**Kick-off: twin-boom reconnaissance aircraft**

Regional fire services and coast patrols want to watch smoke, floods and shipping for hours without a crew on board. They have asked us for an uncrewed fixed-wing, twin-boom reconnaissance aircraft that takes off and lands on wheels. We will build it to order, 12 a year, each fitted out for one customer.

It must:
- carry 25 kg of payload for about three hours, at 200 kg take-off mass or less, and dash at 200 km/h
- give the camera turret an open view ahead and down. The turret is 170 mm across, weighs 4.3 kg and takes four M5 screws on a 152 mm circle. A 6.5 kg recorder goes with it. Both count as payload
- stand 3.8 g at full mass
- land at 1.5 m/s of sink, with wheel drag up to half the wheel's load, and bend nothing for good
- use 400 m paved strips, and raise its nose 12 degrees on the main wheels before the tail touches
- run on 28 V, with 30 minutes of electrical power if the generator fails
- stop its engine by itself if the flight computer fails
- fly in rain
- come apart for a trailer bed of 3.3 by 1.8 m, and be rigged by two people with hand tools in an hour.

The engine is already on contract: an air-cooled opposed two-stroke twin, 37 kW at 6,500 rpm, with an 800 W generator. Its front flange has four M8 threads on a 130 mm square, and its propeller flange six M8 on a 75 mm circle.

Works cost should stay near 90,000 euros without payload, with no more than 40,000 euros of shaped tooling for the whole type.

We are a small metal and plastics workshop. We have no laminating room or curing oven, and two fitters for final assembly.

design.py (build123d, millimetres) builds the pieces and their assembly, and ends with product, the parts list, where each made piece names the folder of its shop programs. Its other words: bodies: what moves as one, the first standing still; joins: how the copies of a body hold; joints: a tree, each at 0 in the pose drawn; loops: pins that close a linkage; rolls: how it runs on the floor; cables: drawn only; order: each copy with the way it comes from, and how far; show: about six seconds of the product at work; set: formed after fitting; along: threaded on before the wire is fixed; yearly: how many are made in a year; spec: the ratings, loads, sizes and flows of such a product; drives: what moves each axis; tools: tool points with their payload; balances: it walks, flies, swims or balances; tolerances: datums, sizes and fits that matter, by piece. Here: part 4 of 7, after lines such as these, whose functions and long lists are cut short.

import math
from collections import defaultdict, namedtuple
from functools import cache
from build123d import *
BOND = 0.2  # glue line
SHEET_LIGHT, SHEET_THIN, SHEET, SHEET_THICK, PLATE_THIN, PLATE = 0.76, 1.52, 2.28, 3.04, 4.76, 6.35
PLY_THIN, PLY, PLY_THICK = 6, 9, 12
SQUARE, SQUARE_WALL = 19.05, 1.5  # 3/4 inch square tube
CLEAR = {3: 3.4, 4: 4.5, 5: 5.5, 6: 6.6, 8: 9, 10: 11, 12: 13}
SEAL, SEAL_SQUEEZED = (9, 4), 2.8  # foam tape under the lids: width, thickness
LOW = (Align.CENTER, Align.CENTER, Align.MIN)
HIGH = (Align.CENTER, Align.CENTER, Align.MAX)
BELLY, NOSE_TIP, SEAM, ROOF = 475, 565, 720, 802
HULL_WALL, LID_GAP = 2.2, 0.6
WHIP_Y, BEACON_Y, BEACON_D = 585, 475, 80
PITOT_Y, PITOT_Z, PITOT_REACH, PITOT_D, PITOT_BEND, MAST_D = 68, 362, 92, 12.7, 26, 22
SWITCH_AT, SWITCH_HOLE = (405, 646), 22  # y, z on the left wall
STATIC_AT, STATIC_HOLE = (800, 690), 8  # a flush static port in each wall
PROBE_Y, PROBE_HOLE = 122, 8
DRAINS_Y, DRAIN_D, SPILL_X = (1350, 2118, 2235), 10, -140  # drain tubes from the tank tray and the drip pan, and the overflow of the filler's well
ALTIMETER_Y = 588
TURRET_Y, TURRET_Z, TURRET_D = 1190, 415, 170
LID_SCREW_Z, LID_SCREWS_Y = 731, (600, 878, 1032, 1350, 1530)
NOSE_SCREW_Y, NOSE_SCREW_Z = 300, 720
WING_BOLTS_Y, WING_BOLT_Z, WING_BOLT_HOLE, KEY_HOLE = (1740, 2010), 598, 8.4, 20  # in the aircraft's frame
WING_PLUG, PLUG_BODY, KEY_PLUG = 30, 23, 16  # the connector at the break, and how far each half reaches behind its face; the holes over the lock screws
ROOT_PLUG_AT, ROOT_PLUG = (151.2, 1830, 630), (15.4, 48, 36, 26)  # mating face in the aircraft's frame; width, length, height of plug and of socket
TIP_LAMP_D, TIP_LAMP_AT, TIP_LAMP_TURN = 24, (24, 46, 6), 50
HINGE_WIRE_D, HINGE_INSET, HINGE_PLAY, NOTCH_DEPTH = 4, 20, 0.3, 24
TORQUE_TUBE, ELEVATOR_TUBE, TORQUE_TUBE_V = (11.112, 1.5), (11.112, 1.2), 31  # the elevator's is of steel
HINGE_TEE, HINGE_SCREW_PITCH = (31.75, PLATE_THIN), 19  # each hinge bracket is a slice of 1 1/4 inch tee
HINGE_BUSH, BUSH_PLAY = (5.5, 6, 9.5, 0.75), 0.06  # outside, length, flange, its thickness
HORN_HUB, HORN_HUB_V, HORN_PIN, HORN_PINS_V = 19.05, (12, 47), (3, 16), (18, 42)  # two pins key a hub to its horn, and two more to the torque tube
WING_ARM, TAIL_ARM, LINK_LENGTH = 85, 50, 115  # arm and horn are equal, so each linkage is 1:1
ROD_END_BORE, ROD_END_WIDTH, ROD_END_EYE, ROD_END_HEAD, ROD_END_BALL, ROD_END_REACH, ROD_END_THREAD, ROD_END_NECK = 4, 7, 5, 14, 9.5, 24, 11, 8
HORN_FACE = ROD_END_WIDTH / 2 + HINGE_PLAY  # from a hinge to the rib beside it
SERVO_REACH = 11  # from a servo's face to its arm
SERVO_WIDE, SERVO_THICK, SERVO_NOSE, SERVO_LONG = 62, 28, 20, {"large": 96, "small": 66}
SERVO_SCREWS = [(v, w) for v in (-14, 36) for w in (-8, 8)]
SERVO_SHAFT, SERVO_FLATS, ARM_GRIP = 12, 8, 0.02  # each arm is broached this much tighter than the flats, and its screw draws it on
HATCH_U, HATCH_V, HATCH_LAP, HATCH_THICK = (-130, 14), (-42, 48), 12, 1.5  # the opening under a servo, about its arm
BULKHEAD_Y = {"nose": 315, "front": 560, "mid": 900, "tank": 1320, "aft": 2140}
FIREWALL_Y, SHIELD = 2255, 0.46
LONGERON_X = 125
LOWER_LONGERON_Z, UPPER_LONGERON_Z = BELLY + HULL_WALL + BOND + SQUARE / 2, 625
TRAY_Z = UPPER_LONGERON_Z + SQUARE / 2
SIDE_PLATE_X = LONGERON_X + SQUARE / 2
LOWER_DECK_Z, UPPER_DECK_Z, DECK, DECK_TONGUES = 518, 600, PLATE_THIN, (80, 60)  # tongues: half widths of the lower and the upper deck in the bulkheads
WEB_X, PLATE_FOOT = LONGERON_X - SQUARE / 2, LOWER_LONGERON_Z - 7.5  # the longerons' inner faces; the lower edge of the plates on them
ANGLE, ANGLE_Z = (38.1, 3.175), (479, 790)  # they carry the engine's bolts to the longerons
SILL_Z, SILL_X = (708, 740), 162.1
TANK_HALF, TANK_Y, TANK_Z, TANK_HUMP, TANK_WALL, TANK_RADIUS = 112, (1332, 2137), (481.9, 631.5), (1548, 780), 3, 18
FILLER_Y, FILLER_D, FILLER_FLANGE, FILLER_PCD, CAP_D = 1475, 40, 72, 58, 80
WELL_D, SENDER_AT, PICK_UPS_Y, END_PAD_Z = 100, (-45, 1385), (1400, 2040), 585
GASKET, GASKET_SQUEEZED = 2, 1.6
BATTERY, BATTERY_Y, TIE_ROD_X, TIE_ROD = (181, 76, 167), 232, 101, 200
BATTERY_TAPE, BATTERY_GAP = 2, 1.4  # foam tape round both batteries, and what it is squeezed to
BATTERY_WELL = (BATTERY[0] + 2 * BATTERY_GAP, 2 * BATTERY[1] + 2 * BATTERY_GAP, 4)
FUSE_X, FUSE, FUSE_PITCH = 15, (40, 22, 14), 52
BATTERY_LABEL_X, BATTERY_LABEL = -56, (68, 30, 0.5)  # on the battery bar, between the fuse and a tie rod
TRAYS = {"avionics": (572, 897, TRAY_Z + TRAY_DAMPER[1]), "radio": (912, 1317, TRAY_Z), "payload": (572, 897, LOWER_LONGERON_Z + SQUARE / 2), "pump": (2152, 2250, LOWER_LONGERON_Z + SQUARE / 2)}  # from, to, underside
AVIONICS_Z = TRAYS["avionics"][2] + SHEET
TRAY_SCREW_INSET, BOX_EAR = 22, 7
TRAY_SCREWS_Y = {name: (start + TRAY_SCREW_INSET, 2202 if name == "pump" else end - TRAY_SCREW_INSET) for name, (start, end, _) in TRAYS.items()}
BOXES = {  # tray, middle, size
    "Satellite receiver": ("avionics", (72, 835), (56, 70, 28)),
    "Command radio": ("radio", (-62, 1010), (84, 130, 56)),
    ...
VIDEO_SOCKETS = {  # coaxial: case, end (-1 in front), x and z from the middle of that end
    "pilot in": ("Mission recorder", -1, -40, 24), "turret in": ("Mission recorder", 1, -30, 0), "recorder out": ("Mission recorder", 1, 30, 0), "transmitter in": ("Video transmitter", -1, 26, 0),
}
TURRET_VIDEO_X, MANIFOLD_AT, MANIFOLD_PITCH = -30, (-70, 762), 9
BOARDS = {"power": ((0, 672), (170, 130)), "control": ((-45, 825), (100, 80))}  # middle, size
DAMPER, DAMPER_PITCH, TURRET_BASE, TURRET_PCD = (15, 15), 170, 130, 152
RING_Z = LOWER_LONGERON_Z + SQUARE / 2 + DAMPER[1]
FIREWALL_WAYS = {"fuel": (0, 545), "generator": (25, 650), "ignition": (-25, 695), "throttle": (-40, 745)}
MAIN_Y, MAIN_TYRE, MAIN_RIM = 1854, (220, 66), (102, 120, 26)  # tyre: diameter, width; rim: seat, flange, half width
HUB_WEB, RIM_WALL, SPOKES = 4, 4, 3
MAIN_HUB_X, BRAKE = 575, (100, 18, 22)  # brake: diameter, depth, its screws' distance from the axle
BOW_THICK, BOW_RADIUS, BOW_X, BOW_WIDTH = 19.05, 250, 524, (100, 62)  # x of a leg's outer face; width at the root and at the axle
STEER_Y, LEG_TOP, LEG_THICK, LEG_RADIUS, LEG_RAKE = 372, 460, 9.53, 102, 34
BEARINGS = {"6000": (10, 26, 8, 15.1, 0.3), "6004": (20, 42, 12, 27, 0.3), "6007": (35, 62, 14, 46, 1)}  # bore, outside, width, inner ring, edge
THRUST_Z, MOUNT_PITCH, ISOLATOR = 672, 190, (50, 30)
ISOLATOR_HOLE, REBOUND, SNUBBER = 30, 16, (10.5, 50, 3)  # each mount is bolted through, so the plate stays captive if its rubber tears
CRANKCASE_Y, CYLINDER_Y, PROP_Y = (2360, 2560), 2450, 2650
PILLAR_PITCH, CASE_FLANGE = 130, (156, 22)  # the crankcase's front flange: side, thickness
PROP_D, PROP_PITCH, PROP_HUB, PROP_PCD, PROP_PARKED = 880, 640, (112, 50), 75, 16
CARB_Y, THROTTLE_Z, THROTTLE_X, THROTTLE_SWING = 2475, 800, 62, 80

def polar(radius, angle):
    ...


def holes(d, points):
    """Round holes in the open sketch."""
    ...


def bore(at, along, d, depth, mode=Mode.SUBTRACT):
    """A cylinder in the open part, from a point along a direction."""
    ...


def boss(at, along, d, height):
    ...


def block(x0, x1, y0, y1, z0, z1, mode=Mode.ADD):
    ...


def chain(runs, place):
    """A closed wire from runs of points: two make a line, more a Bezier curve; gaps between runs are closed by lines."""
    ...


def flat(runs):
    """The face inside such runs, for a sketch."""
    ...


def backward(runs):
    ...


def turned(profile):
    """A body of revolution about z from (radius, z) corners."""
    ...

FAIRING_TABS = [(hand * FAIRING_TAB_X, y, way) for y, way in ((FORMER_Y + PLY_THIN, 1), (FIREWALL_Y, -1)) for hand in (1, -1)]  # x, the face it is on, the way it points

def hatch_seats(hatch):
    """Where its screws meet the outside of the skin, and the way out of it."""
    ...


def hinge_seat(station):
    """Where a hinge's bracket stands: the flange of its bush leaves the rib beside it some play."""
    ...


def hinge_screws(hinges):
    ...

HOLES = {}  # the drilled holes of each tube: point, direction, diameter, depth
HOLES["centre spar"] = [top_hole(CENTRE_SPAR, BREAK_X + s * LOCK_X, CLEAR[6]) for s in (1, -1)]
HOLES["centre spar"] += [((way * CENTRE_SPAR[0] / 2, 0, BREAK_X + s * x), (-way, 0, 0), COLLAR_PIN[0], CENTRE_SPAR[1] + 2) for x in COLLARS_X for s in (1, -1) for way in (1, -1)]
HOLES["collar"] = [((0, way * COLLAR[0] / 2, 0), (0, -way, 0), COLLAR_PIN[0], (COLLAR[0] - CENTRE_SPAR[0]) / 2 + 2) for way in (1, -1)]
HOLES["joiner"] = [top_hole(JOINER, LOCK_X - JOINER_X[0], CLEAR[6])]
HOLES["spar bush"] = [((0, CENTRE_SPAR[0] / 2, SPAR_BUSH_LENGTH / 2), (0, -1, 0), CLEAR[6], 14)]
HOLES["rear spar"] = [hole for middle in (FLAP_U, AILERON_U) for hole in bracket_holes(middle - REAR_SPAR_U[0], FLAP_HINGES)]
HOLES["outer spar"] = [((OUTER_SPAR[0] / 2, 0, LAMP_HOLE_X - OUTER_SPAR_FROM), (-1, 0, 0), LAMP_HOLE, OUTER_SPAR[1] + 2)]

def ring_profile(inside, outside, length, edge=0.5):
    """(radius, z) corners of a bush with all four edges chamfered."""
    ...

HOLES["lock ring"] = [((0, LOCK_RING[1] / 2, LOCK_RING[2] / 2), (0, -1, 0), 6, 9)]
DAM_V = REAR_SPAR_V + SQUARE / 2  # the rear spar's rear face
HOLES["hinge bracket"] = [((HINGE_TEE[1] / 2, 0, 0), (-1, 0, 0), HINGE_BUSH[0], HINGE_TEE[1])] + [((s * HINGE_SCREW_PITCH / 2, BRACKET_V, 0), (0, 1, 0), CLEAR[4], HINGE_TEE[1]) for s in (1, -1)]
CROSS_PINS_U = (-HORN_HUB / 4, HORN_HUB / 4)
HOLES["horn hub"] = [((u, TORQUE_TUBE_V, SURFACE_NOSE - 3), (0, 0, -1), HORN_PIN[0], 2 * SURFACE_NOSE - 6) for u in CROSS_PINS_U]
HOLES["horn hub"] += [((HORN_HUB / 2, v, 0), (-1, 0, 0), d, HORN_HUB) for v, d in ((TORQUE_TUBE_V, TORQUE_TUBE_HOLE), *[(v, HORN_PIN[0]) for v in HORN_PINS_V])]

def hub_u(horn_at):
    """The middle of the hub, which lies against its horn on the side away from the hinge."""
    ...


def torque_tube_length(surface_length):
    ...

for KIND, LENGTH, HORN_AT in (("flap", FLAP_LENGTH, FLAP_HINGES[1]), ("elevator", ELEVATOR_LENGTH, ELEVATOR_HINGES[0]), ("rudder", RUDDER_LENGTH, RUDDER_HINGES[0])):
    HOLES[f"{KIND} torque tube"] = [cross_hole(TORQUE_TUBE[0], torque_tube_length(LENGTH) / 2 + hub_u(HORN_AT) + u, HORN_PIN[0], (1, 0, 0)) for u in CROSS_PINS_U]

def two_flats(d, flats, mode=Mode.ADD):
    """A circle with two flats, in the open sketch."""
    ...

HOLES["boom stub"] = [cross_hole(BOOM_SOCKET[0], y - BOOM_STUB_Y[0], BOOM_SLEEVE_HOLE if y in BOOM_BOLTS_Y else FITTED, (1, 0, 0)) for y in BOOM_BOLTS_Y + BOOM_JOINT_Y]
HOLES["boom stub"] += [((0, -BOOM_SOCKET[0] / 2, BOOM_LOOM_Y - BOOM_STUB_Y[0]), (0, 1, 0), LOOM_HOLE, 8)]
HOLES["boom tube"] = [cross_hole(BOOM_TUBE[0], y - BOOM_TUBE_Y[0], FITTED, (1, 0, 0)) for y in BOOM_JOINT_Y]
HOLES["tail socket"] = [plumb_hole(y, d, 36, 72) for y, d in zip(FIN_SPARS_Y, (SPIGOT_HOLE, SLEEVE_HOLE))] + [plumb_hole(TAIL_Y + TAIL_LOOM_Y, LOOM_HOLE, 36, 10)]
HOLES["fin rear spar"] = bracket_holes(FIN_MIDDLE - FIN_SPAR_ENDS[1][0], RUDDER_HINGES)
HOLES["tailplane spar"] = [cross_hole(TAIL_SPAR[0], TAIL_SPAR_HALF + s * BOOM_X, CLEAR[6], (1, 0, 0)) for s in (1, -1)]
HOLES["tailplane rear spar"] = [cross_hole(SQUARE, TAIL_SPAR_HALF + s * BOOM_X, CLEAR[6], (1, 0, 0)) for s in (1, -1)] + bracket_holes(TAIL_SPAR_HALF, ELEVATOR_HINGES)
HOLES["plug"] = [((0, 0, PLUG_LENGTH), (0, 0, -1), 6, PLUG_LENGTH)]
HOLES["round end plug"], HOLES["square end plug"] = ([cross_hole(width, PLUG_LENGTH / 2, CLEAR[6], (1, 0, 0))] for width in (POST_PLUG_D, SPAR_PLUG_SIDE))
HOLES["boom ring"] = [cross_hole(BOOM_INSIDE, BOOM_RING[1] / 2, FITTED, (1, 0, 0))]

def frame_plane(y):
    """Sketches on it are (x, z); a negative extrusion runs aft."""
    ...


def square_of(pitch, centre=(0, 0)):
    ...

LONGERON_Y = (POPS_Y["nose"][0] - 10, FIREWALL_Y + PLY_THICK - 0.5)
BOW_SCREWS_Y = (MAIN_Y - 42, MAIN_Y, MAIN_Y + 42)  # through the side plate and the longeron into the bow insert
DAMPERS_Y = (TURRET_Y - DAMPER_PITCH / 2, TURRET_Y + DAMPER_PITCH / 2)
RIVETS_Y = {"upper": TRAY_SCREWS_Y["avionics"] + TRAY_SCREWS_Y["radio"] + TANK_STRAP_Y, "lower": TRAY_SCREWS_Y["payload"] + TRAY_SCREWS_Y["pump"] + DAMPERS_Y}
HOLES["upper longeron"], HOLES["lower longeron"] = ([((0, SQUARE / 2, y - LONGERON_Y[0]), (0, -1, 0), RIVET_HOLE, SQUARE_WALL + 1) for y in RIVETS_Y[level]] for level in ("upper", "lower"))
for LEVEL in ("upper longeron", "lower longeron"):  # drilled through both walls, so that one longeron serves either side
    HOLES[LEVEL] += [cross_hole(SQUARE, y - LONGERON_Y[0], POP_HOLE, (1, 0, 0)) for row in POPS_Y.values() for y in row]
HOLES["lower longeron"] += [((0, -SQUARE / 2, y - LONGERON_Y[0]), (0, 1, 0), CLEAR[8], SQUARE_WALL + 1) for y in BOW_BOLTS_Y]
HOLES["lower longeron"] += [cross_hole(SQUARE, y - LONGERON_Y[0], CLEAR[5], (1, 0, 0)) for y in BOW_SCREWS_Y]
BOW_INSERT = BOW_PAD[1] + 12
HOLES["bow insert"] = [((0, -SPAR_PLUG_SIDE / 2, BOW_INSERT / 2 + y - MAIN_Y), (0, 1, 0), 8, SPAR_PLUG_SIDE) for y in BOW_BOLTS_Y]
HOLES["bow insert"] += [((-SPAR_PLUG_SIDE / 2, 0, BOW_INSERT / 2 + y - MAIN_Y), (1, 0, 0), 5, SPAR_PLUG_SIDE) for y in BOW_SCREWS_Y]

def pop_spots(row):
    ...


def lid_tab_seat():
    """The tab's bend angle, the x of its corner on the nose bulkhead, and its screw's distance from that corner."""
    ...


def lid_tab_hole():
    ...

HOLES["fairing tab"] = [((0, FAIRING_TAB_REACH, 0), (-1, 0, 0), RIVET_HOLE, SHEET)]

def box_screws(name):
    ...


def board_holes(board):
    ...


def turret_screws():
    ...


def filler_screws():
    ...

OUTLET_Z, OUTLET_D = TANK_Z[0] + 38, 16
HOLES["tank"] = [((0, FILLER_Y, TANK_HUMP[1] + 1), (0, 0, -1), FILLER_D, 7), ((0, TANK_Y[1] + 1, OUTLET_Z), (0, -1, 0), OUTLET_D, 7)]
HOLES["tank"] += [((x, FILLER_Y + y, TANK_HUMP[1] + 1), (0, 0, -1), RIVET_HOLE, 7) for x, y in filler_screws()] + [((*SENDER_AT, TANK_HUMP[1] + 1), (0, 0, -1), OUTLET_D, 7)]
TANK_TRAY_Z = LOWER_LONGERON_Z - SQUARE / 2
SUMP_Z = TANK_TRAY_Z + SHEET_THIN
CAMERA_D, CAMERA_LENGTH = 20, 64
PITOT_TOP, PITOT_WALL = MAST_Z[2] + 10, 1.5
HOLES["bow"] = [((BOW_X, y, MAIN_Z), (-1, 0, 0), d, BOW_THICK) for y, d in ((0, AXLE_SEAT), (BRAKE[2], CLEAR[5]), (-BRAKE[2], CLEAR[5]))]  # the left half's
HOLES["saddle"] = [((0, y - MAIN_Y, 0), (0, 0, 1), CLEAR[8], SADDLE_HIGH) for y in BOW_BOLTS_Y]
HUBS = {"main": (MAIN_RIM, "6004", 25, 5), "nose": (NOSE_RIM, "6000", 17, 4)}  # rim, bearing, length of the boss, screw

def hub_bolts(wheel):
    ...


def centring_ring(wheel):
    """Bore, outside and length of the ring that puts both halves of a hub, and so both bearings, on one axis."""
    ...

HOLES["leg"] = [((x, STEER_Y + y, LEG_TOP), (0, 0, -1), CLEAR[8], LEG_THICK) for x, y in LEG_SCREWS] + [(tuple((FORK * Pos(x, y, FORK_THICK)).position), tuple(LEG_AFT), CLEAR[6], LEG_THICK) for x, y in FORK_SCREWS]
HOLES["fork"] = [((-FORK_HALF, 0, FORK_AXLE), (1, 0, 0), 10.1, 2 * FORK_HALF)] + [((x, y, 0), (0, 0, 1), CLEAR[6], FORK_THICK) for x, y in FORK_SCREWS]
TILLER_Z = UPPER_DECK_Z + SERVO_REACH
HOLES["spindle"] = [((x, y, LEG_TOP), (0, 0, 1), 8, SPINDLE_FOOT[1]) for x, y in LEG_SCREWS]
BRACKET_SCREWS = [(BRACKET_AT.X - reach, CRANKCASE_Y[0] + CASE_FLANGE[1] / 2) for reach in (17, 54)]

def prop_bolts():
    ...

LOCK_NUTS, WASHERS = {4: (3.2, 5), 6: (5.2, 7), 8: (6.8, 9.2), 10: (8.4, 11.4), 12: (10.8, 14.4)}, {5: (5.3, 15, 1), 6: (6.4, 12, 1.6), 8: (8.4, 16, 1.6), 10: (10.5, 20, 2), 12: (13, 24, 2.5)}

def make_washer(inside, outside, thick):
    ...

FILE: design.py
def make_rubber_mount(size, d, stud):
    """A stud at each end."""
    r, high = size[0] / 2, size[1]
    return turned([(0, -stud), (d / 2, -stud), (d / 2, 0), (r, 0), (r, 2), (r - 1.5, 4), (r - 1.5, high - 4), (r, high - 2), (r, high), (d / 2, high), (d / 2, high + stud), (0, high + stud)])


def make_engine_isolator():
    """The load half: its pilot stands in the engine plate, and its steel sleeve, which the bolt clamps, runs on through the rebound half."""
    r, high, pilot = ISOLATOR[0] / 2, ISOLATOR[1], ISOLATOR_HOLE / 2 - 0.1
    return turned([(5.25, 0), (r, 0), (r, 2), (r - 1.5, 4), (r - 1.5, high - 4), (r, high - 2), (r, high), (pilot, high), (pilot, high + PLATE - 0.2), (8, high + PLATE - 0.2), (8, high + PLATE + REBOUND), (5.25, high + PLATE + REBOUND)])


def make_isolator_rebound():
    """The bolt squeezes it by 2 mm."""
    return turned(ring_profile(16.2, ISOLATOR[0], REBOUND + 2, 1.5))


def make_grommet(hole, wall):
    r = hole / 2
    return turned([(r - 4, -2), (r - 1, -2), (r - 0.1, 0), (r - 0.1, wall), (r + 3, wall), (r + 3, wall + 2), (r - 4, wall + 2)])


# ================================================================ bought parts: servos, wheels, turret, equipment
def servo_socket(size, side=False):
    """The foot of the socket: on the far end, or on the flank where the end has no room for a plug."""
    return Location(Plane((SERVO_THICK / 2, 22, -40), z_dir=(1, 0, 0)) if side else Plane((0, 22, -SERVO_LONG[size]), z_dir=(0, 0, -1)))


def make_servo_case(size, side=False):
    """The output shaft stands on the origin and points to +z."""
    with BuildPart() as case:
        with BuildSketch():
            with Locations((0, SERVO_WIDE / 2 - SERVO_NOSE)):
                RectangleRounded(SERVO_THICK, SERVO_WIDE, 4)
        extrude(amount=-SERVO_LONG[size])
        boss((0, 0, 0), (0, 0, 1), SERVO_SHAFT + 5.6, 3)
        with Locations(servo_socket(size, side)):
            Cylinder(7, 9, align=LOW)
        bore((0, 0, 3), (0, 0, -1), SERVO_SHAFT + 2.1, 21)
        for v, w in SERVO_SCREWS:
            bore((w, v, 0), (0, 0, -1), 4, 9)
    return case.part


def make_servo_shaft():
    with BuildPart() as shaft:
        boss((0, 0, -17.9), (0, 0, 1), SERVO_SHAFT + 2, 17.9 + SERVO_REACH)
        with BuildSketch(Plane.XY.offset(SERVO_REACH)):
            two_flats(SERVO_SHAFT, SERVO_FLATS)
        extrude(amount=PLATE_THIN - 0.3)
        bore((0, 0, SERVO_REACH + PLATE_THIN), (0, 0, -1), 5, 13)
    return shaft.part


def make_tyre(size, rim):
    (outside, width), (seat, flange, half) = size, rim
    r, bead = outside / 2, half - 4
    side = [[(seat / 2, bead), (flange / 2 + 0.5, bead)], [(flange / 2 + 0.5, bead), (flange / 2 + 4, 0.62 * width), (r, 0.62 * width), (r, 0.1 * width)]]
    with BuildPart() as tyre:
        with BuildSketch(Plane.XZ):
            add(flat(side + backward([[(x, -z) for x, z in run] for run in side])))
        revolve(axis=Axis.Z)
    return tyre.part


def make_brake_magnet():
    with BuildPart() as magnet:
        add(make_washer(30, BRAKE[0], BRAKE[1]))
        for y in (BRAKE[2], -BRAKE[2]):
            bore((0, y, 0), (0, 0, 1), 5, 12)
    return magnet.part


BRAKE_REACH = MAIN_HUB_X - HUB_WEB - BOW_X - BRAKE[1] - 0.3


def make_brake_armature():
    """Its three pillars are the nuts of the hub's bolts; their tops lie at z = 0."""
    with BuildPart() as armature:
        with Locations((0, 0, -BRAKE_REACH)):
            add(make_washer(44, BRAKE[0], 4))
        for x, y in hub_bolts("main"):
            boss((x, y, 0), (0, 0, -1), 10, BRAKE_REACH - 2)
            bore((x, y, 0), (0, 0, -1), 5, 15)
    return armature.part


TURRET_TOP, TURRET_SLOT = RING_Z - TURRET_Z, 56  # above the ball's centre; half the ball's width


def make_turret_base():
    """Holds the pan motor, its encoder and the slip ring; one socket for supply and control, one for the picture."""
    with BuildPart() as base:
        add(turned([(20.1, TURRET_TOP - 7), (84, TURRET_TOP - 7), (84, TURRET_TOP), (TURRET_BASE / 2, TURRET_TOP), (TURRET_BASE / 2, TURRET_TOP + 52), (9, TURRET_TOP + 56), (9, TURRET_TOP + 68), (0, TURRET_TOP + 68), (0, TURRET_TOP + 30), (20.1, TURRET_TOP + 30)]))
        boss((TURRET_VIDEO_X, 0, TURRET_TOP + 50), (0, 0, 1), 12, 18)
        for x, y in turret_screws():
            bore((x, y, TURRET_TOP), (0, 0, -1), 5, 7)
    return base.part


def make_turret_yoke():
    with BuildPart() as yoke:
        Sphere(TURRET_D / 2)
        Cylinder(TURRET_D / 2 - 0.2, TURRET_TOP - 7.5, align=LOW)
        boss((0, 0, TURRET_TOP - 8), (0, 0, 1), 40, 37.8)
        bore((-TURRET_SLOT - 0.5, 0, 0), (1, 0, 0), TURRET_D + 1.5, 2 * TURRET_SLOT + 1)
        bore((-TURRET_SLOT - 14, 0, 0), (1, 0, 0), 30.1, 2 * TURRET_SLOT + 28)
    return yoke.part


TURRET_WINDOWS = ((24, 44), (-25, 40))  # x and diameter: day camera, thermal camera
TURRET_FACE = 70


def make_turret_ball():
    with BuildPart() as ball:
        Sphere(TURRET_D / 2 - 0.5, rotation=(0, 90, 0))
        block(-TURRET_SLOT, TURRET_SLOT, -TURRET_FACE, TURRET_D, -TURRET_D, TURRET_D, Mode.INTERSECT)
        boss((-TURRET_SLOT - 13.8, 0, 0), (1, 0, 0), 30, 2 * TURRET_SLOT + 27.6)
        for x, d in TURRET_WINDOWS:
            bore((x * 0.9, -TURRET_FACE, 0), (0, 1, 0), d * 0.9, 3)
    return ball.part


def make_turret_window(which):
    x, d = TURRET_WINDOWS[which]
    with BuildPart() as pane:
        boss((x * 0.9, 0.5 - TURRET_FACE, 0), (0, 1, 0), d * 0.9, 2.5)
    return pane.part


def make_box(name):
    """An equipment case with two mounting ears and a socket on its front; the larger ones have cooling fins."""
    width, depth, high = BOXES[name][2]
    with BuildPart() as box:
        with BuildSketch():
            RectangleRounded(width, depth, 5)
        extrude(amount=high)
        with BuildSketch():
            with Locations(*[(s * width / 2, s * depth / 4) for s in (1, -1)]):
                RectangleRounded(4 * BOX_EAR, 16, 4)
            holes(CLEAR[4], [(s * (width / 2 + BOX_EAR), s * depth / 4) for s in (1, -1)])
        extrude(amount=3)
        boss((0, -depth / 2, high / 2), (0, -1, 0), 18, 10)
        for case, end, x, z in VIDEO_SOCKETS.values():
            if case == name:
                boss((x, end * depth / 2, high / 2 + z), (0, end, 0), 12, 10)
        if depth > 100:
            with BuildSketch(Plane.XY.offset(high)):
                with GridLocations(12, 1, int(width / 12) - 1, 1):
                    Rectangle(7, depth + 2)
            extrude(amount=-7, mode=Mode.SUBTRACT)
    return box.part


BATTERY_POST = (72, 22)


def make_battery():
    with BuildPart() as battery:
        with BuildSketch():
            RectangleRounded(*BATTERY[:2], 5)
        extrude(amount=BATTERY[2])
        for hand in (1, -1):
            boss((hand * BATTERY_POST[0], BATTERY_POST[1], BATTERY[2]), (0, 0, 1), 12, 5)
    return battery.part


def make_battery_tape():
    with BuildPart() as tape:
        with BuildSketch():
            RectangleRounded(*BATTERY_WELL)
            RectangleRounded(BATTERY_WELL[0] - 2 * BATTERY_TAPE, BATTERY_WELL[1] - 2 * BATTERY_TAPE, BATTERY_WELL[2] - BATTERY_TAPE, mode=Mode.SUBTRACT)
        extrude(amount=PLY_THICK)
    return tape.part


def make_battery_fuse():
    with BuildPart() as holder:
        Box(*FUSE, align=LOW)
        with BuildSketch():
            SlotOverall(FUSE_PITCH + 12, 12)
            holes(CLEAR[4], [(s * FUSE_PITCH / 2, 0) for s in (1, -1)])
        extrude(amount=3.5)
    return holder.part


def make_battery_label():
    """It warns that the aircraft tips onto its tail with both batteries out."""
    with BuildPart() as label:
        Box(*BATTERY_LABEL, align=LOW)
    return label.part


def make_whip_aerial(length, coil):
    """A spigot below the base, a loading coil between two heights."""
    return turned([(0, -12), (5, -12), (5, 0), (9, 0), (9, 14), (5.5, 20), (5.5, coil[0] - 6), (9.5, coil[0]), (9.5, coil[1]), (5, coil[1] + 8), (3.5, length), (0, length)])


def make_stub_aerial():
    return turned([(0, -10), (5, -10), (5, 0), (9, 0), (9, 3), (3.5, 10), (3, 85), (0, 85)])


def make_rod_aerial():
    """A quarter wave at 1090 MHz; its lead leaves the stud's end at a right angle."""
    return turned([(0, -16), (4, -16), (4, -10), (5, -10), (5, 0), (9, 0), (9, 2), (1.5, 6), (1.5, 60), (2.5, 61), (2.5, 64), (1.5, 65), (0, 65)])


def make_patch_aerial():
    return turned([(0, -10), (5, -10), (5, 0), (24, 0), (24, 6), (20, 11), (0, 12)])


def make_ground_socket():
    """Shut by its cap."""
    return turned([(0, -30), (10, -30), (10, -14), (SWITCH_HOLE / 2, -14), (SWITCH_HOLE / 2, 0), (18, 0), (18, 3), (14, 3), (14, 15), (12, 17), (0, 17)])


def make_altimeter():
    return turned([(0, -10), (5.9, -10), (5.9, 0), (45, 0), (43, 9), (34, 14), (0, 14)])


def make_beacon_base():
    return turned([(0, -12), (7.9, -12), (7.9, 0), (BEACON_D / 2, 0), (BEACON_D / 2, 12), (0, 12)])


def dome(d, start, straight, top):
    with BuildPart() as lens:
        with BuildSketch(Plane.XZ):
            add(flat([[(0, start), (d / 2, start)], [(d / 2, straight), (d / 2, straight + 0.55 * (top - straight)), (0.275 * d, top), (0, top)]]))
        revolve(axis=Axis.Z)
    return lens.part


def make_beacon_lens():
    return dome(BEACON_D - 4, 12, 34, 62)


def make_tip_lamp():
    with BuildPart() as lamp:
        add(dome(TIP_LAMP_D + 5, 0, 2, 14))
        Cylinder(TIP_LAMP_D / 2, 20, align=HIGH)
    return lamp.part


def make_master_switch():
    with BuildPart() as switch:
        add(turned([(0, -34), (10, -34), (10, -14), (SWITCH_HOLE / 2, -14), (SWITCH_HOLE / 2, 0), (21, 0), (21, 5), (17, 12), (0, 12)]))
        block(-12, 44, -5, 5, 12, 22)
    return switch.part


def make_pilot_camera():
    return turned([(0, 1), (7, 1), (7, 0), (CAMERA_D / 2, 0), (CAMERA_D / 2, CAMERA_LENGTH), (0, CAMERA_LENGTH)])


FILLER_Z, CAP_Z, CAP_THREAD = TANK_HUMP[1] + GASKET_SQUEEZED, ROOF - 6, (36, 12)  # undersides of the neck's flange and of the cap
WELL_TOP, SPILL_Z = ROOF - HULL_WALL - SEAL_SQUEEZED, FILLER_Z + 5


def make_filler_neck():
    """It stands in a well that is sealed to the lid; spilt fuel and rain leave the well by a nipple at its floor."""
    top, r, well, rim = CAP_Z - FILLER_Z, FILLER_D / 2 - 0.2, WELL_D / 2, WELL_TOP - FILLER_Z
    with BuildPart() as neck:
        add(turned([(CAP_THREAD[0] / 2, -12), (r, -12), (r, 0), (well - 3, 0), (well - 3, rim - 2), (well + 2, rim - 2), (well + 2, rim), (well - 6, rim), (well - 6, 3), (23, 3), (23, top), (CAP_THREAD[0] / 2, top)]))
        boss((5 - well, 0, SPILL_Z - FILLER_Z), (-1, 0, 0), 6, 17)
        bore((7 - well, 0, SPILL_Z - FILLER_Z), (-1, 0, 0), 4, 20)
        for x, y in filler_screws():
            bore((x, y, 0), (0, 0, 1), CLEAR[4], 3)
    return neck.part


def make_filler_cap():
    """It stands out of the lid."""
    r, (d, length) = CAP_D / 2, CAP_THREAD
    return turned([(0, -length), (d / 2, -length), (d / 2, 0), (r, 0), (r, 13), (r - 3, 16), (0, 16)])


def make_outlet_bush():
    """The outlet's shank squeezes its 3 mm wall to 2.5."""
    r = OUTLET_D / 2
    return turned([(r - 3, -7), (r - 1, -7), (r, -5), (r, 0), (r + 3, 0), (r + 3, 3), (r - 3, 3)])


def make_tank_outlet():
    r = OUTLET_D / 2 - 2.5
    return turned([(2.5, -16), (3.3, -16), (3.3, -9), (r, -7), (r, 3), (10, 3), (10, 6), (3.3, 6), (3.3, 18), (2.5, 18)])


PICK_UP = (26, 12, 18)  # diameter, height, reach of its nipples


def make_pick_up(through):
    """Its wetted mesh shuts against air when it is uncovered; the rear one passes the front one's fuel on."""
    with BuildPart() as pick_up:
        Cylinder(PICK_UP[0] / 2, PICK_UP[1], align=LOW)
        for way in (1, -1)[: 1 + through]:
            boss((0, 0, PICK_UP[1] / 2), (0, way, 0), 6.6, PICK_UP[2])
    return pick_up.part


def make_level_sender():
    r, reach = OUTLET_D / 2 - 2.5, TANK_HUMP[1] - TANK_Z[0] - 12
    return turned([(0, -reach), (4, -reach), (4, -9), (r, -7), (r, 3), (18, 3), (18, 13), (0, 13)])


def make_static_port():
    r = STATIC_HOLE / 2 - 0.1
    return turned([(0.6, -14), (1.8, -14), (1.8, -6), (r, -6), (r, 0), (9, 0), (8, 0.8), (0.6, 0.8)])


def manifold_nipple(k):
    return (k - 1.5) * MANIFOLD_PITCH, 0, 12


def make_static_manifold():
    with BuildPart() as manifold:
        Box(4 * MANIFOLD_PITCH + 4, 14, 12, align=LOW)
        for k in range(4):
            boss(manifold_nipple(k), (0, 0, 1), 3.6, 8)
    return manifold.part


def make_temperature_probe():
    return turned([(0, -8), (PROBE_HOLE / 2 - 0.1, -8), (PROBE_HOLE / 2 - 0.1, 0), (8, 0), (8, 4), (5, 9), (0, 10)])


def make_pitot_nipple():
    r = PITOT_D / 2 - PITOT_WALL - 0.05
    return turned([(1, -10), (r, -10), (r, 0), (PITOT_D / 2, 0), (PITOT_D / 2, 2), (1.8, 2), (1.8, 10), (1, 10)])


def make_loom_plug(d):
    """Both halves of a connector, mated; its barrel sits in a hole of that diameter."""
    return turned([(0, -14), (d / 3, -14), (d / 3, 0), (d / 2 - 0.1, 0), (d / 2 - 0.1, PLY), (d / 3, PLY), (d / 3, PLY + 16), (0, PLY + 16)])


def make_blind_socket(d):
    """The fixed half of a connector that mates as its joint closes; its face is at z = 0, and its insert floats."""
    return turned([(0, -PLUG_BODY), (0.44 * d, -PLUG_BODY), (0.44 * d, -PLY), (d / 2 - 0.1, -PLY), (d / 2 - 0.1, 0), (d / 3 + 1.5, 0), (d / 3 + 0.5, -2), (d / 3 + 0.5, -13), (0, -13)])


def make_blind_plug(d):
    return turned([(0, -12), (d / 3 - 2, -12), (d / 3, -9), (d / 3, 0), (d / 2 - 0.1, 0), (d / 2 - 0.1, PLY), (0.44 * d, PLY), (0.44 * d, PLUG_BODY), (0, PLUG_BODY)])


def make_root_socket():
    """On a side plate; the centre wing's plug enters it as the wing is lowered."""
    width, length, _, high = ROOT_PLUG
    with BuildPart() as socket:
        block(SIDE_PLATE_X + SHEET + BOND / 2 - ROOT_PLUG_AT[0], width / 2, -length / 2, length / 2, -high, 0)
        block(-5, 5, 3.5 - length / 2, length / 2 - 3.5, -12, 0, Mode.SUBTRACT)
    return socket.part


def make_root_plug():
    width, length, high, _ = ROOT_PLUG
    with BuildPart() as plug:
        block(-width / 2, width / 2, -length / 2, length / 2, 1, high)
        block(-4.5, 4.5, 4 - length / 2, length / 2 - 4, -10, 1)
        chamfer(plug.edges().group_by(Axis.Z)[0], 2)
    return plug.part


# ================================================================ bought parts: engine and propeller; drawn with the crankshaft on the y axis
CYLINDER_STAGGER, SILENCER_AT, PROP_FLANGE = 14, (2490, -142), 14
CASE_THREAD = 14  # depth of the two threads for the throttle servo's bracket


def make_crankcase():
    front, back = CRANKCASE_Y
    nose = PROP_Y - PROP_FLANGE - 2
    with BuildPart() as case:
        with BuildSketch(frame_plane(front)):
            RectangleRounded(CASE_FLANGE[0], CASE_FLANGE[0], 13)
        extrude(amount=-CASE_FLANGE[1])
        add(Rot(-90, 0, 0) * turned([(0, front + 5), (66, front + 5), (66, back - 30), (42, back), (28, nose), (0, nose)]))
        block(-70, 70, CYLINDER_Y - 62, CYLINDER_Y + 62, -50, 50)
        block(-32, 32, CARB_Y - 32, CARB_Y + 32, 0, 80)
        bore((0, nose, 0), (0, -1, 0), 30.1, 120)
        for x, z in square_of(PILLAR_PITCH):
            bore((x, front, z), (0, 1, 0), 8, CASE_FLANGE[1])
        for x, y in BRACKET_SCREWS:
            bore((x, y, CASE_FLANGE[0] / 2), (0, 0, -1), 6, CASE_THREAD)
    return case.part


def make_crankshaft():
    """Along z, with the propeller's face at z = 0."""
    with BuildPart() as shaft:
        add(turned([(0, -PROP_FLANGE - 121.8), (15, -PROP_FLANGE - 121.8), (15, -PROP_FLANGE), (50, -PROP_FLANGE), (50, 0), (12.5, 0), (12.5, 30), (0, 30)]))
        for x, y in prop_bolts():
            bore((x, y, 0), (0, 0, -1), 8, PROP_FLANGE)
    return shaft.part


def make_cylinder():
    """Finned barrel, head and plug cap, along z from the crankcase."""
    with BuildPart() as barrel:
        Cylinder(44, 180, align=LOW)
        with BuildSketch(*[Plane.XY.offset(z) for z in range(26, 180, 15)]):
            RectangleRounded(124, 124, 30)
        extrude(amount=4)
        boss((0, 0, 180), (0, 0, 1), 22, 42)
    return barrel.part


def make_generator():
    return turned([(0, 0), (60, 0), (60, 38), (52, 46), (0, 46)])


def make_silencer():
    y, z = SILENCER_AT
    with BuildPart() as silencer:
        boss((-85, y, z), (1, 0, 0), 110, 170)
        fillet(silencer.edges().filter_by(GeomType.CIRCLE), 18)
        for hand in (1, -1):
            with BuildLine() as header:
                FilletPolyline((hand * 80, y, z), (hand * 160, y, z), (hand * 160, CYLINDER_Y + hand * CYLINDER_STAGGER + 16, -62 - 12), radius=32)
            with BuildSketch(Plane.YZ.offset(hand * 80)):
                with Locations((y, z)):
                    Circle(18)
            sweep(path=header.line)
            block(hand * 135, hand * 185, CYLINDER_Y + hand * CYLINDER_STAGGER - 12, CYLINDER_Y + hand * CYLINDER_STAGGER + 42, -82, -62)
            boss((hand * 48, y + 15, z), (0, 0, -1), 28, 78)
            boss((hand * 48, y + 15, z - 72), (0, 0, -1), 44, 20)
            bore((hand * 48, y + 15, z - 60), (0, 0, -1), 22, 40)
    return silencer.part


THROTTLE_UP = THROTTLE_Z - THRUST_Z


def make_carburettor():
    with BuildPart() as carb:
        boss((0, CARB_Y, 80), (0, 0, 1), 48, THROTTLE_UP + 35 - 80)
        block(-40, 22, CARB_Y - 28, CARB_Y + 28, 90, THROTTLE_UP + 16)
        boss((0, CARB_Y, THROTTLE_UP), (1, 0, 0), 20, THROTTLE_X - 0.3)
        bore((THROTTLE_X, CARB_Y, THROTTLE_UP), (-1, 0, 0), 8.06, 60)
    return carb.part


def make_throttle_lever():
    with BuildPart() as throttle:
        with BuildSketch():
            with Locations((0, TAIL_ARM / 2)):
                SlotOverall(TAIL_ARM + 14, 14, rotation=90)
            holes(4, [(0, TAIL_ARM)])
        extrude(amount=PLATE_THIN)
        Cylinder(4, 59.8, align=HIGH)
    return throttle.part


def make_air_filter():
    with BuildPart() as housing:
        with BuildSketch(Plane.XY.offset(THROTTLE_UP + 35)):
            with Locations((0, CARB_Y - 48)):
                RectangleRounded(108, 160, 25)
        extrude(amount=30)
        fillet(housing.edges().group_by(Axis.Z)[-1], 6)
    return housing.part


PROP_BLADE = ((46, 58, 0.72), (100, 74, 0.42), (170, 88, 0.22), (260, 86, 0.14), (350, 72, 0.11), (PROP_D / 2, 50, 0.09))  # radius, chord, thickness over chord


def make_propeller():
    """Along z, which points aft; it drives the air that way when it turns right-handed about z."""
    def section(radius, chord, thick):
        angle = min(math.degrees(math.atan(PROP_PITCH / (2 * math.pi * radius))), 34)
        plane = Plane((radius, 0, PROP_HUB[1] / 2), x_dir=(0, *polar(1, -angle)), z_dir=(1, 0, 0))
        high = chord * thick
        return Face(chain([[(chord / 2, 0), (chord / 2, -0.9 * high), (0, -0.9 * high), (-chord / 2, -0.4)], [(-chord / 2, 0.4), (0, 0.45 * high), (chord / 2, 0.45 * high), (chord / 2, 0)]], lambda a, b: plane.from_local_coords((a, b, 0))))

    with BuildPart() as propeller:
        Cylinder(PROP_HUB[0] / 2, PROP_HUB[1], align=LOW)
        blade = Solid.make_loft([section(*row).outer_wire() for row in PROP_BLADE])
        with PolarLocations(0, 2):
            add(blade)
        block(-PROP_D, PROP_D, -PROP_D, PROP_D, 0, PROP_HUB[1], Mode.INTERSECT)
        bore((0, 0, 0), (0, 0, 1), 25.1, PROP_HUB[1])
        for x, y in prop_bolts():
            bore((x, y, 0), (0, 0, 1), 8.2, PROP_HUB[1])
    return propeller.part


# ================================================================ where everything goes, what holds it, and in which order
PLACES, BODIES = defaultdict(list), {"airframe": []}
JOINS, JOINTS, LOOPS, DRIVES, CABLES = [], [], [], [], []
X, Y, Z = Vector(1, 0, 0), Vector(0, 1, 0), Vector(0, 0, 1)
SIDES = (("left", 1), ("right", -1))
ALONG_X = Rot(0, 90, 0)
UPRIGHT_X = Location(Plane((0, 0, 0), x_dir=Y, z_dir=X))  # a tube along x whose own y is up
UPRIGHT_Y = Location(Plane((0, 0, 0), x_dir=-X, z_dir=Y))
SERVOS = {"large": (10, 20, 120), "small": (6, 12, 150)}  # rated and peak N m, degrees a second


def xyz(vector):
    return [round(c, 4) for c in Vector(vector)]


def at(point, z=Z, x=None):
    return Location(Plane(point, x_dir=x, z_dir=z))


def sided(place, hand):
    """The place itself on the left; on the right its mirror image, for a piece that is symmetric about its own yz plane."""
    if hand > 0:
        return place
    o, x, z = place.position, place.x_axis.direction, place.z_axis.direction
    return at((-o.X, o.Y, o.Z), (-z.X, z.Y, z.Z), (x.X, -x.Y, -x.Z))


def axes(place):
    return place.x_axis.direction, place.y_axis.direction, place.z_axis.direction


def fit(piece, place=Location(), body="airframe", bond=(), **joins):
    """Places one more copy of a piece, and gives its name. bond: the copies it is glued to; joins: likewise for press, crimp and clamp."""
    PLACES[piece].append(place)
    name = f"{piece}-{len(PLACES[piece])}"
    BODIES.setdefault(body, []).append(name)
    JOINS.extend([name, other, kind] for kind, others in {"glue": bond, **joins}.items() for other in others)
    return name


def put(names, way=None, travel=None):
    names = [names] if isinstance(names, str) else list(names)
    return [{"put": names} if way is None else {"put": names, "from": xyz(way), "travel": round(travel)}]


def steer(names, *moves):
    """A piece that comes in by several straight moves, given from its place outward."""
    return [{"put": list(names), "path": [xyz(move) for move in moves]}]


def group(name, steps, way, travel):
    return [{"group": name, "steps": steps}, *put("@" + name, way, travel)]


def screws(piece, points, out, length, body="airframe"):
    """Screws whose heads bear at the points, driven in against the way out."""
    return put([fit(piece, at(point, out), body) for point in points], out, length + 6)


def rivet_nuts(points, out, host, piece="Rivet nut"):
    return put([fit(piece, at(point, out), crimp=[host]) for point in points], out, 16)


def pops(row, hand, x, way, piece="Blind rivet", levels=(0, 1)):
    """Blind rivets through a plate on one side into its longerons; their heads bear at x, and face outboard (1) or inboard (-1)."""
    spots, out, steps = pop_spots(row), X * hand * way, []
    half = len(spots) // 2
    for level in levels:
        longeron = f"{('Lower', 'Upper')[level]} longeron-{1 if hand > 0 else 2}"
        steps += put([fit(piece, at((hand * x, y, z), out), stake=[longeron]) for y, z in spots[level * half:][:half]], out, 16)
    return steps


def core_step(piece, place, bond, body="airframe"):
    return [{"put": [fit(piece, place, body, bond=bond)], "in_place": "poured"}]


def hatch_steps(piece, hatch, frame, skin_copy, hand=1, shift=0):
    """Gives the steps that bond a hatch's nut plates inside its skin, and those that screw the cover on."""
    seats, out = [sided(frame * at(point, way, Y.cross(way)), hand) for point, way in hatch_seats(hatch)], -axes(frame)[2]
    plates = [fit("Nut plate", seat * Pos(0, 0, -hatch.wall - 0.05) * Rot(180, 0, 0), bond=[skin_copy]) for seat in seats]
    steps = put(fit(piece, frame * Pos(shift, 0, 0)), out, 100)
    for seat in seats:
        steps += screws("Hatch screw", [(seat * Pos(0, 0, HATCH_THICK + BOND)).position], axes(seat)[2], 8)
    return put(plates, -out, 60), steps


def hinge(name, on, point, axis, swing=None):
    JOINTS.append({"name": name, "type": "hinge", "on": on, "moves": name, "at": xyz(point), "axis": xyz(axis), **({"range": list(swing)} if swing else {})})


def bearing(size, place, inside, outside, seat):
    return [fit(f"Bearing {size} inner ring", place, inside), fit(f"Bearing {size} outer ring", place, outside, bond=[seat])]


def linkage(name, pivot, u, v, reach, length, size, mount, link_outside=False, side_socket=False):
    """A servo, its arm and a pushrod that turn the body of that name 1:1. pivot: the body's axis at the face of its horn; u: from the servo to
    its arm; v: from the servo to the pivot; reach: along arm and horn; mount: thickness of the plate that carries the servo.
    Gives the steps that mount the servo, those that rig the pushrod, and the servo's plug."""
    arm_body, rod_body, title = name + " servo", name + " pushrod", "Steering" if side_socket else size.capitalize()
    shaft = pivot - v * LINK_LENGTH
    face = at(shaft - u * SERVO_REACH, u, v.cross(u))
    case, output = fit(f"{title} servo case", face), fit(f"{title} servo shaft", at(face.position, u, reach.cross(u)), arm_body)
    arm = fit("Long servo arm" if length == WING_ARM else "Short servo arm", at(shaft, u, reach.cross(u)), arm_body, press=[output])
    servo_steps = put([case, output], -u, 24)
    servo_steps += screws("Long servo screw, thread lock" if mount > PLY_THIN else "Servo screw, thread lock", [(face * Pos(w, y, mount)).position for y, w in SERVO_SCREWS], u, 16)
    servo_steps += put(arm, u, 10) + put(fit("Washer M5", at(shaft + u * PLATE_THIN, u), arm_body), u, 10)
    servo_steps += screws("Arm screw, thread lock", [shaft + u * (PLATE_THIN + WASHERS[5][2])], u, 10, arm_body)

    out = u if link_outside else -u
    first = shaft + reach * length + u * (PLATE_THIN / 2) + out * (PLATE_THIN + ROD_END_WIDTH) / 2
    last, inset = first + v * LINK_LENGTH, ROD_END_REACH - 8
    rod_steps, pins = put(fit("Pushrod", at(last - v * inset, v), rod_body)), []
    for centre, way, body in ((first, -v, arm_body), (last, v, name)):
        end = at(centre, way, u.cross(way))
        rod_steps += put(fit("Jam nut", at(centre - way * ROD_END_REACH, -way, u.cross(way)), rod_body), way, 14)
        rod_steps += put([fit("Rod end", end, rod_body), fit("Rod end ball", end, body)], way, 14)
        pins += screws("Link screw, thread lock", [centre + out * ROD_END_WIDTH / 2], out, 12, body)
    hinge(arm_body, "airframe", shaft, u)
    hinge(rod_body, arm_body, first, u)
    LOOPS.append({"between": [rod_body, name], "at": xyz(last), "axis": xyz(u)})
    DRIVES.append({"joint": name, "by": [case, output], **dict(zip(("rated", "peak", "speed"), SERVOS[size])), "brake": False})
    return servo_steps, group(rod_body, rod_steps, out, 6) + pins, face * servo_socket(size, side_socket) * Pos(0, 0, 9) * Rot(180, 0, 0)


def hinge_steps(frame, hinges, spar):
    """Gives the steps that set the rivet nuts in a rear spar, and those that screw the bushed brackets on over its dam."""
    u, v, _ = axes(frame)
    seats, steps = [(frame * Pos(station, DAM_V, 0)).position for station in hinge_screws(hinges)], []
    for station in hinges:
        place, inward = frame * Pos(hinge_seat(station), 0, 0), u * -math.copysign(1, station)
        bracket = fit("Hinge bracket", place)
        bush = fit("Hinge bush", at(place.position + inward * HINGE_TEE[1] / 2, inward), press=[bracket])
        steps += group(bracket.lower(), put(bracket) + put(bush, inward, 10), v, 20)
    return rivet_nuts(seats, v, spar), steps + screws("Hinge screw, thread lock", [seat + v * (SHEET_LIGHT + HINGE_TEE[1]) for seat in seats], v, 16)


def fit_dam(piece, hinge_line, spar, hand=1):
    return fit(piece, hinge_line * Pos(0, DAM_V + SHEET_LIGHT / 2, 0) * Rot(0, 0, 90 - 90 * hand), bond=[spar])


def horn_steps(name, frame, horn_at, horn, torque_tube, lower):
    """Pins a hub to a horn and slides both on. Gives the hub, those steps, and the one that pins the hub to the torque tube."""
    (u, _, w), way = axes(frame), math.copysign(1, horn_at)
    hub = fit("Horn hub", frame * Pos(hub_u(horn_at), 0, 0), name, bond=[horn, torque_tube, lower])
    along = [fit("Horn pin", at((frame * Pos(horn_at - way * HORN_FACE, v, 0)).position, -u * way), name, press=[horn, hub]) for v in HORN_PINS_V]
    cross = [fit("Horn pin", frame * Pos(hub_u(horn_at) + aside, TORQUE_TUBE_V, -HORN_PIN[1] / 2), name, press=[hub, torque_tube]) for aside in CROSS_PINS_U]
    return hub, put(horn) + put(hub, -u * way, 20) + put(along, u * way, 22), put(cross, w, 22)

def control_surface(name, kind, frame, length, hinges, horn_at, swing, wire_way, spar):
    """A flap, aileron, rudder or elevator about the middle of its hinge line. Gives both lots of steps that put its hinges on the rear spar,
    those that mount its servo, those that hang and rig it, and the servo's plug."""
    u, v, w = axes(frame)
    wing, handed = kind == "Flap", frame * Rot(0, 180 if horn_at > 0 else 0, 0)
    skin_piece = "Aileron skin" if "aileron" in name else f"{kind} skin"
    lower = fit(skin_piece, frame * Rot(0, 180, 0), name)
    torque_tube, ribs = fit(f"{kind} torque tube", handed * Pos(-torque_tube_length(length) / 2, TORQUE_TUBE_V, 0) * ALONG_X, name), []
    rib_steps = put(torque_tube)
    for station in hinges:
        piece, thick = (("Wing horn" if wing else "Tail horn"), PLATE_THIN) if station == horn_at else ("Surface rib", PLY_THIN)
        ribs.append(fit(piece, frame * Pos(station - math.copysign(HORN_FACE + thick / 2, station), 0, 0), name, bond=[lower, torque_tube]))
        if station == horn_at:
            hub, on_hub, pinning = horn_steps(name, frame, horn_at, ribs[-1], torque_tube, lower)
            rib_steps += group(f"{name} horn", on_hub, u, length) + pinning
        else:
            rib_steps += put(ribs[-1], u, length)
    upper = fit(skin_piece, frame, name, bond=[lower, hub, *ribs])
    wire = fit(f"{kind} hinge wire", frame * ALONG_X, name)
    hinge(name, "airframe", frame.position, -u, swing)

    way = math.copysign(1, horn_at)
    pivot = (frame * Pos(horn_at - way * (HORN_FACE + PLATE_THIN), 0, 0)).position
    servo_steps, rig_steps, plug = linkage(name, pivot, u * way, v, -w, WING_ARM if wing else TAIL_ARM, "small" if kind == "Rudder" else "large", PLY_THIN)
    shell = put(lower) + group(f"{name} ribs", rib_steps, w, 100) + put(upper, w, 20) + core_step(f"{kind} foam core", handed, [lower, upper, torque_tube], name)
    hang_steps = group(name, shell, v, 40) + put(wire, u * wire_way, length + 10)
    for end in (1, -1):
        clip = fit("Hinge wire clip", at(frame.position + u * end * (hinges[-1] - HORN_FACE + HINGE_BUSH[1] + 2 * HINGE_PLAY), u * end), name, clamp=[wire])
        hang_steps += steer([clip], u * end * 6, -w * 40)
    return *hinge_steps(frame, hinges, spar), servo_steps, hang_steps + rig_steps, plug


PLUGS = {}  # where each servo's lead ends


def build_fuselage():
    """Frame, nose bay and tub; gives the steps, the tub that later pieces are bonded to, and the steps that rig the nose steering."""
    lower = [fit("Lower longeron", Pos(hand * LONGERON_X, LONGERON_Y[0], LOWER_LONGERON_Z) * UPRIGHT_Y) for _, hand in SIDES]
    frames = [fit("Front bulkhead", bond=lower), fit("Ring bulkhead", bond=lower), fit("Tank bulkhead", bond=lower), fit("Aft bulkhead", bond=lower), fit("Firewall", bond=lower)]
    inserts = [fit("Bow insert", Pos(hand * LONGERON_X, MAIN_Y - BOW_INSERT / 2, LOWER_LONGERON_Z) * UPRIGHT_Y, bond=[longeron]) for (_, hand), longeron in zip(SIDES, lower)]
    steps = put(lower) + put(inserts, Y, LONGERON_Y[1] - MAIN_Y + BOW_INSERT) + longeron_fittings("lower", lower, LOWER_LONGERON_Z) + put(frames, Z, 30)
    sump = fit("Tank tray", Pos(0, sum(TANK_Y) / 2, TANK_TRAY_Z), bond=[*lower, *frames[2:4]])
    steps += put(sump, -Z, 30) + drain_tubes(DRAINS_Y[:2], sump) + shelf("payload")
    angles = [fit(f"{side.capitalize()} firewall angle", Pos(hand * WEB_X, FIREWALL_Y, ANGLE_Z[0]) * Rot(0, 0, 225 - 45 * hand), bond=[frames[-1], longeron]) for (side, hand), longeron in zip(SIDES, lower)]
    pan = fit("Drip pan", bond=frames[3:4])
    steps += put(angles, -Y, 50) + angle_pops(0) + put(pan, -Z, 30) + drain_tubes(DRAINS_Y[2:], pan) + shelf("pump")
    steps += put(fit("Tray grommet", Pos(0, ALTIMETER_Y, TRAYS["payload"][2]), bond=["Payload tray-1"]), Z, 20)

    damper_points = [Vector(hand * LONGERON_X, y, RING_Z) for _, hand in SIDES for y in DAMPERS_Y]
    steps += put([fit("Turret damper", Pos(p - Z * DAMPER[1])) for p in damper_points], Z, 16) + put(fit("Turret ring", Pos(0, TURRET_Y, RING_Z)), Z, 40)
    steps += put([fit("Lock nut M4", Pos(p + Z * SHEET_THICK)) for p in damper_points], Z, 14)

    upper = [fit("Upper longeron", Pos(hand * LONGERON_X, LONGERON_Y[0], UPPER_LONGERON_Z) * UPRIGHT_Y, bond=[*frames, angle]) for (_, hand), angle in zip(SIDES, angles)]
    steps += put(upper, Y, LONGERON_Y[1] - LONGERON_Y[0] + 10) + longeron_fittings("upper", upper, UPPER_LONGERON_Z) + angle_pops(1)
    for k, (side, hand) in enumerate(SIDES):
        *webs, plate = (fit(piece, Pos(hand * (SIDE_PLATE_X + SHEET / 2), 0, 0), bond=[lower[k], upper[k]]) for piece in ("Front side plate", "Mid side plate", "Side plate"))
        bushes = [fit("Wing bush", at((hand * SIDE_PLATE_X, y, WING_BOLT_Z), X * hand), bond=[plate]) for y in WING_BOLTS_Y]
        steps += group(f"{side} side plate", put(plate) + put(bushes, -X * hand, 20), X * hand, 40)
        sill = fit("Lid sill", Pos(hand * (SILL_X - SHEET / 2), 0, 0), bond=frames[:3])
        steps += put(webs, X * hand, 40) + [step for row in ("front", "mid", "tank") for step in pops(row, hand, SIDE_PLATE_X + SHEET, 1)]
        steps += screws("Insert screw, thread lock", [(hand * (SIDE_PLATE_X + SHEET), y, LOWER_LONGERON_Z) for y in BOW_SCREWS_Y], X * hand, 16)
        steps += put(fit("Root socket", root_plug_place(hand), bond=[plate]), X * hand, 30)
        steps += put(sill, X * hand, 20) + rivet_nuts([(hand * SILL_X, y, LID_SCREW_Z) for y in LID_SCREWS_Y], X * hand, sill)

    decks = [fit(piece, bond=frames[:1]) for piece in ("Lower deck", "Upper deck")]
    lower_deck, nose = decks[0], fit("Nose bulkhead", bond=decks)
    pivot = Vector(0, STEER_Y, TILLER_Z)
    servo_steps, rig_steps, PLUGS["steering"] = linkage("nose steering", pivot, Z, -Y, X, TAIL_ARM, "large", DECK, link_outside=True, side_socket=True)
    box = put(lower_deck) + put(nose, Y, 270) + put(decks[1], Y, 30)
    for k, (_, hand) in enumerate(SIDES):
        box += put(fit("Nose web", Pos(hand * (WEB_X - SHEET / 2), 0, 0), bond=[*decks, nose, frames[0], lower[k], upper[k]]), X * hand, 20)
    steps += group("nose box", box, -Y, 170) + [step for _, hand in SIDES for step in pops("nose", hand, WEB_X - SHEET, -1)]
    for _, hand in SIDES:
        steps += tab_steps("Lid tab", at((hand * lid_tab_seat()[1], BULKHEAD_Y["nose"], NOSE_SCREW_Z), -Z * hand, X * hand), lid_tab_hole(), nose)
    steps += fairing_tabs(-1, frames[-1])
    servo_steps[0]["travel"] = 130
    steps += servo_steps + put(fit("Battery frame", bond=[lower_deck]), -Y, 180)
    for _, hand in SIDES:
        foot = Vector(hand * TIE_ROD_X, BATTERY_Y, LOWER_DECK_Z)
        steps += group(f"tie rod {hand}", put(fit("Battery tie rod", Pos(foot + Z * (TIE_ROD - 10)))) + put(fit("Lock nut M6", at(foot, -Z)), -Z, 14), -Z, TIE_ROD)
        steps += put(fit("Tie rod nut", Pos(foot + Z * (DECK + PLY_THICK))), Z, TIE_ROD)

    seals = [fit(f"{side.capitalize()} loom seal", bond=frames[2:3]) for side, _ in SIDES]
    steps += put(seals[0], X, 30) + put(seals[1], -X, 30)
    tub = fit("Fuselage tub", bond=[*lower, *frames, nose, pan, *seals])
    steps += put(tub, -Z, 260) + put(fit("Fire shield", bond=frames[-1:]), Y, 20)
    steps += put([fit(f"{title} lap strip", bond=[tub]) for title in ("Nose", "Left", "Right")], Z, 200)
    steps += put([fit("Lid seal", Pos(0, BULKHEAD_Y[station], 0), bond=[frame]) for station, frame in zip(("mid", "tank"), frames[1:])], Z, 70)
    steps += put([fit("Crush tube", at((x, FIREWALL_Y, z), Y), bond=frames[-1:]) for x, z in square_of(MOUNT_PITCH, (0, THRUST_Z))], Y, 20)
    steps += put([fit("Firewall bushing", at((x, FIREWALL_Y, z), Y), bond=frames[-1:]) for x, z in FIREWALL_WAYS.values()], Y, 20)
    return steps, tub, rig_steps


def angle_pops(level):
    return [step for _, hand in SIDES for step in pops("angle", hand, WEB_X - ANGLE[1], -1, "Long blind rivet", [level])]


def root_plug_place(hand):
    return Pos(hand * ROOT_PLUG_AT[0], *ROOT_PLUG_AT[1:]) * Rot(0, 0, 90 - 90 * hand)


def longeron_fittings(level, longerons, z):
    """A plug is pushed along each longeron to the tank bulkhead; then its rivet nuts are set."""
    steps = []
    for (_, hand), longeron in zip(SIDES, longerons):
        steps += put(fit("Longeron plug", Pos(hand * LONGERON_X, BULKHEAD_Y["tank"], z) * UPRIGHT_Y, bond=[longeron]), -Y, BULKHEAD_Y["tank"] - LONGERON_Y[0] + 20)
        steps += rivet_nuts([(hand * LONGERON_X, y, z + SQUARE / 2) for y in RIVETS_Y[level]], Z, longeron)
    return steps


def drain_tubes(stations, sump):
    return put([fit("Drain tube", Pos(0, y, SUMP_Z), bond=[sump]) for y in stations], Z, 40)


def tab_steps(piece, place, hole, host):
    """An angle tab with its rivet nut, bonded to a frame."""
    tab, seat = fit(piece, place, bond=[host]), place * at(hole[0], -Vector(hole[1]))
    return group(tab.lower(), put(tab) + rivet_nuts([seat.position], axes(seat)[2], tab), axes(place)[1], 30)


def fairing_tabs(pointing, host):
    places = [at((x, y, ROOF - HULL_WALL - BOND / 2), -X * way, Z) for x, y, way in FAIRING_TABS if way == pointing]
    return [step for place in places for step in tab_steps("Fairing tab", place, *HOLES["fairing tab"], host)]


def board_posts(name):
    x, y = BOARDS[name][0]
    return [Vector(x + a, y + b, AVIONICS_Z) for a, b in board_holes(name)]


def shelf(name):
    top, plate = TRAYS[name][2] + SHEET, fit(f"{name.capitalize()} tray")
    steps = put(plate) + rivet_nuts([(x, y, top) for box in BOXES if BOXES[box][0] == name for x, y in box_screws(box)], Z, plate)
    fixings = [(hand * LONGERON_X, y, top) for _, hand in SIDES for y in TRAY_SCREWS_Y[name]]
    if name == "avionics":
        posts = [post for board_name in BOARDS for post in board_posts(board_name)]
        steps += put([fit("Standoff", Pos(p)) for p in posts], Z, 14) + put([fit("Standoff nut, thread lock", at(p - Z * SHEET, -Z)) for p in posts], -Z, 10)
        dampers = put([fit("Tray damper", Pos(x, y, TRAY_Z)) for x, y, _ in fixings], Z, 16)
        return dampers + group(f"{name} tray", steps, Z, 60) + put([fit("Lock nut M4", Pos(p)) for p in fixings], Z, 14)
    return group(f"{name} tray", steps, Z, 60) + screws("Tray screw, thread lock", fixings, Z, 12)


def boxes(tray_name):
    z, steps = TRAYS[tray_name][2] + SHEET, []
    for name, (tray_of, middle, _) in BOXES.items():
        if tray_of == tray_name:
            moves = (Z * 200, -Y * 45, Z * 130) if tray_name == "pump" else (Z * 300,)
            steps += steer([fit(name, Pos(*middle, z))], *moves) + screws("Tray screw, thread lock", [(x, y, z + 3) for x, y in box_screws(name)], Z, 12)
    return steps


def wheel(name, kind, centre, out, carrier):
    """A wheel about its axle; out points to the heads of its bolts."""
    size, reach = HUBS[kind][1:3]
    title, width = kind.capitalize(), BEARINGS[size][2]
    outer, inner = at(centre, out, Y.cross(out)), at(centre, -out, out.cross(Y))
    halves = [fit(f"{title} hub half", place, name) for place in (inner, outer)]
    ring = fit(f"{title} centring ring", outer * Pos(0, 0, -centring_ring(kind)[2] / 2), name, bond=halves[:1])
    steps = put(halves[0]) + put(ring, out, 30) + put(fit(f"{title} tyre", outer, name), out, 60) + put(halves[1], out, 40)
    steps += put(bearing(size, inner * Pos(0, 0, reach - width), carrier, name, halves[0]), -out, 30)
    steps += put(fit(f"{title} wheel spacer", outer * Pos(0, 0, width - reach), carrier), out, 60)
    steps += put(bearing(size, outer * Pos(0, 0, reach - width), carrier, name, halves[1]), out, 30)
    heads = [(outer * Pos(x, y, HUB_WEB)).position for x, y in hub_bolts(kind)]
    if kind == "main":
        steps += put(fit("Brake armature", outer * Pos(0, 0, -HUB_WEB), name), -out, 40) + screws("Hub bolt, thread lock", heads, out, 20, name)
    else:
        steps += screws("Nose hub bolt", heads, out, 14, name) + put([fit("Lock nut M4", at(p - out * 2 * HUB_WEB, -out), name) for p in heads], -out, 25)
    hinge(name, carrier, centre, X)
    return steps


def nut_and_washer(d, point, out, body="airframe"):
    return put(fit(f"Washer M{d}", at(point, out), body), out, 24) + put(fit(f"Lock nut M{d}", at(Vector(point) + out * WASHERS[d][2], out), body), out, 24)
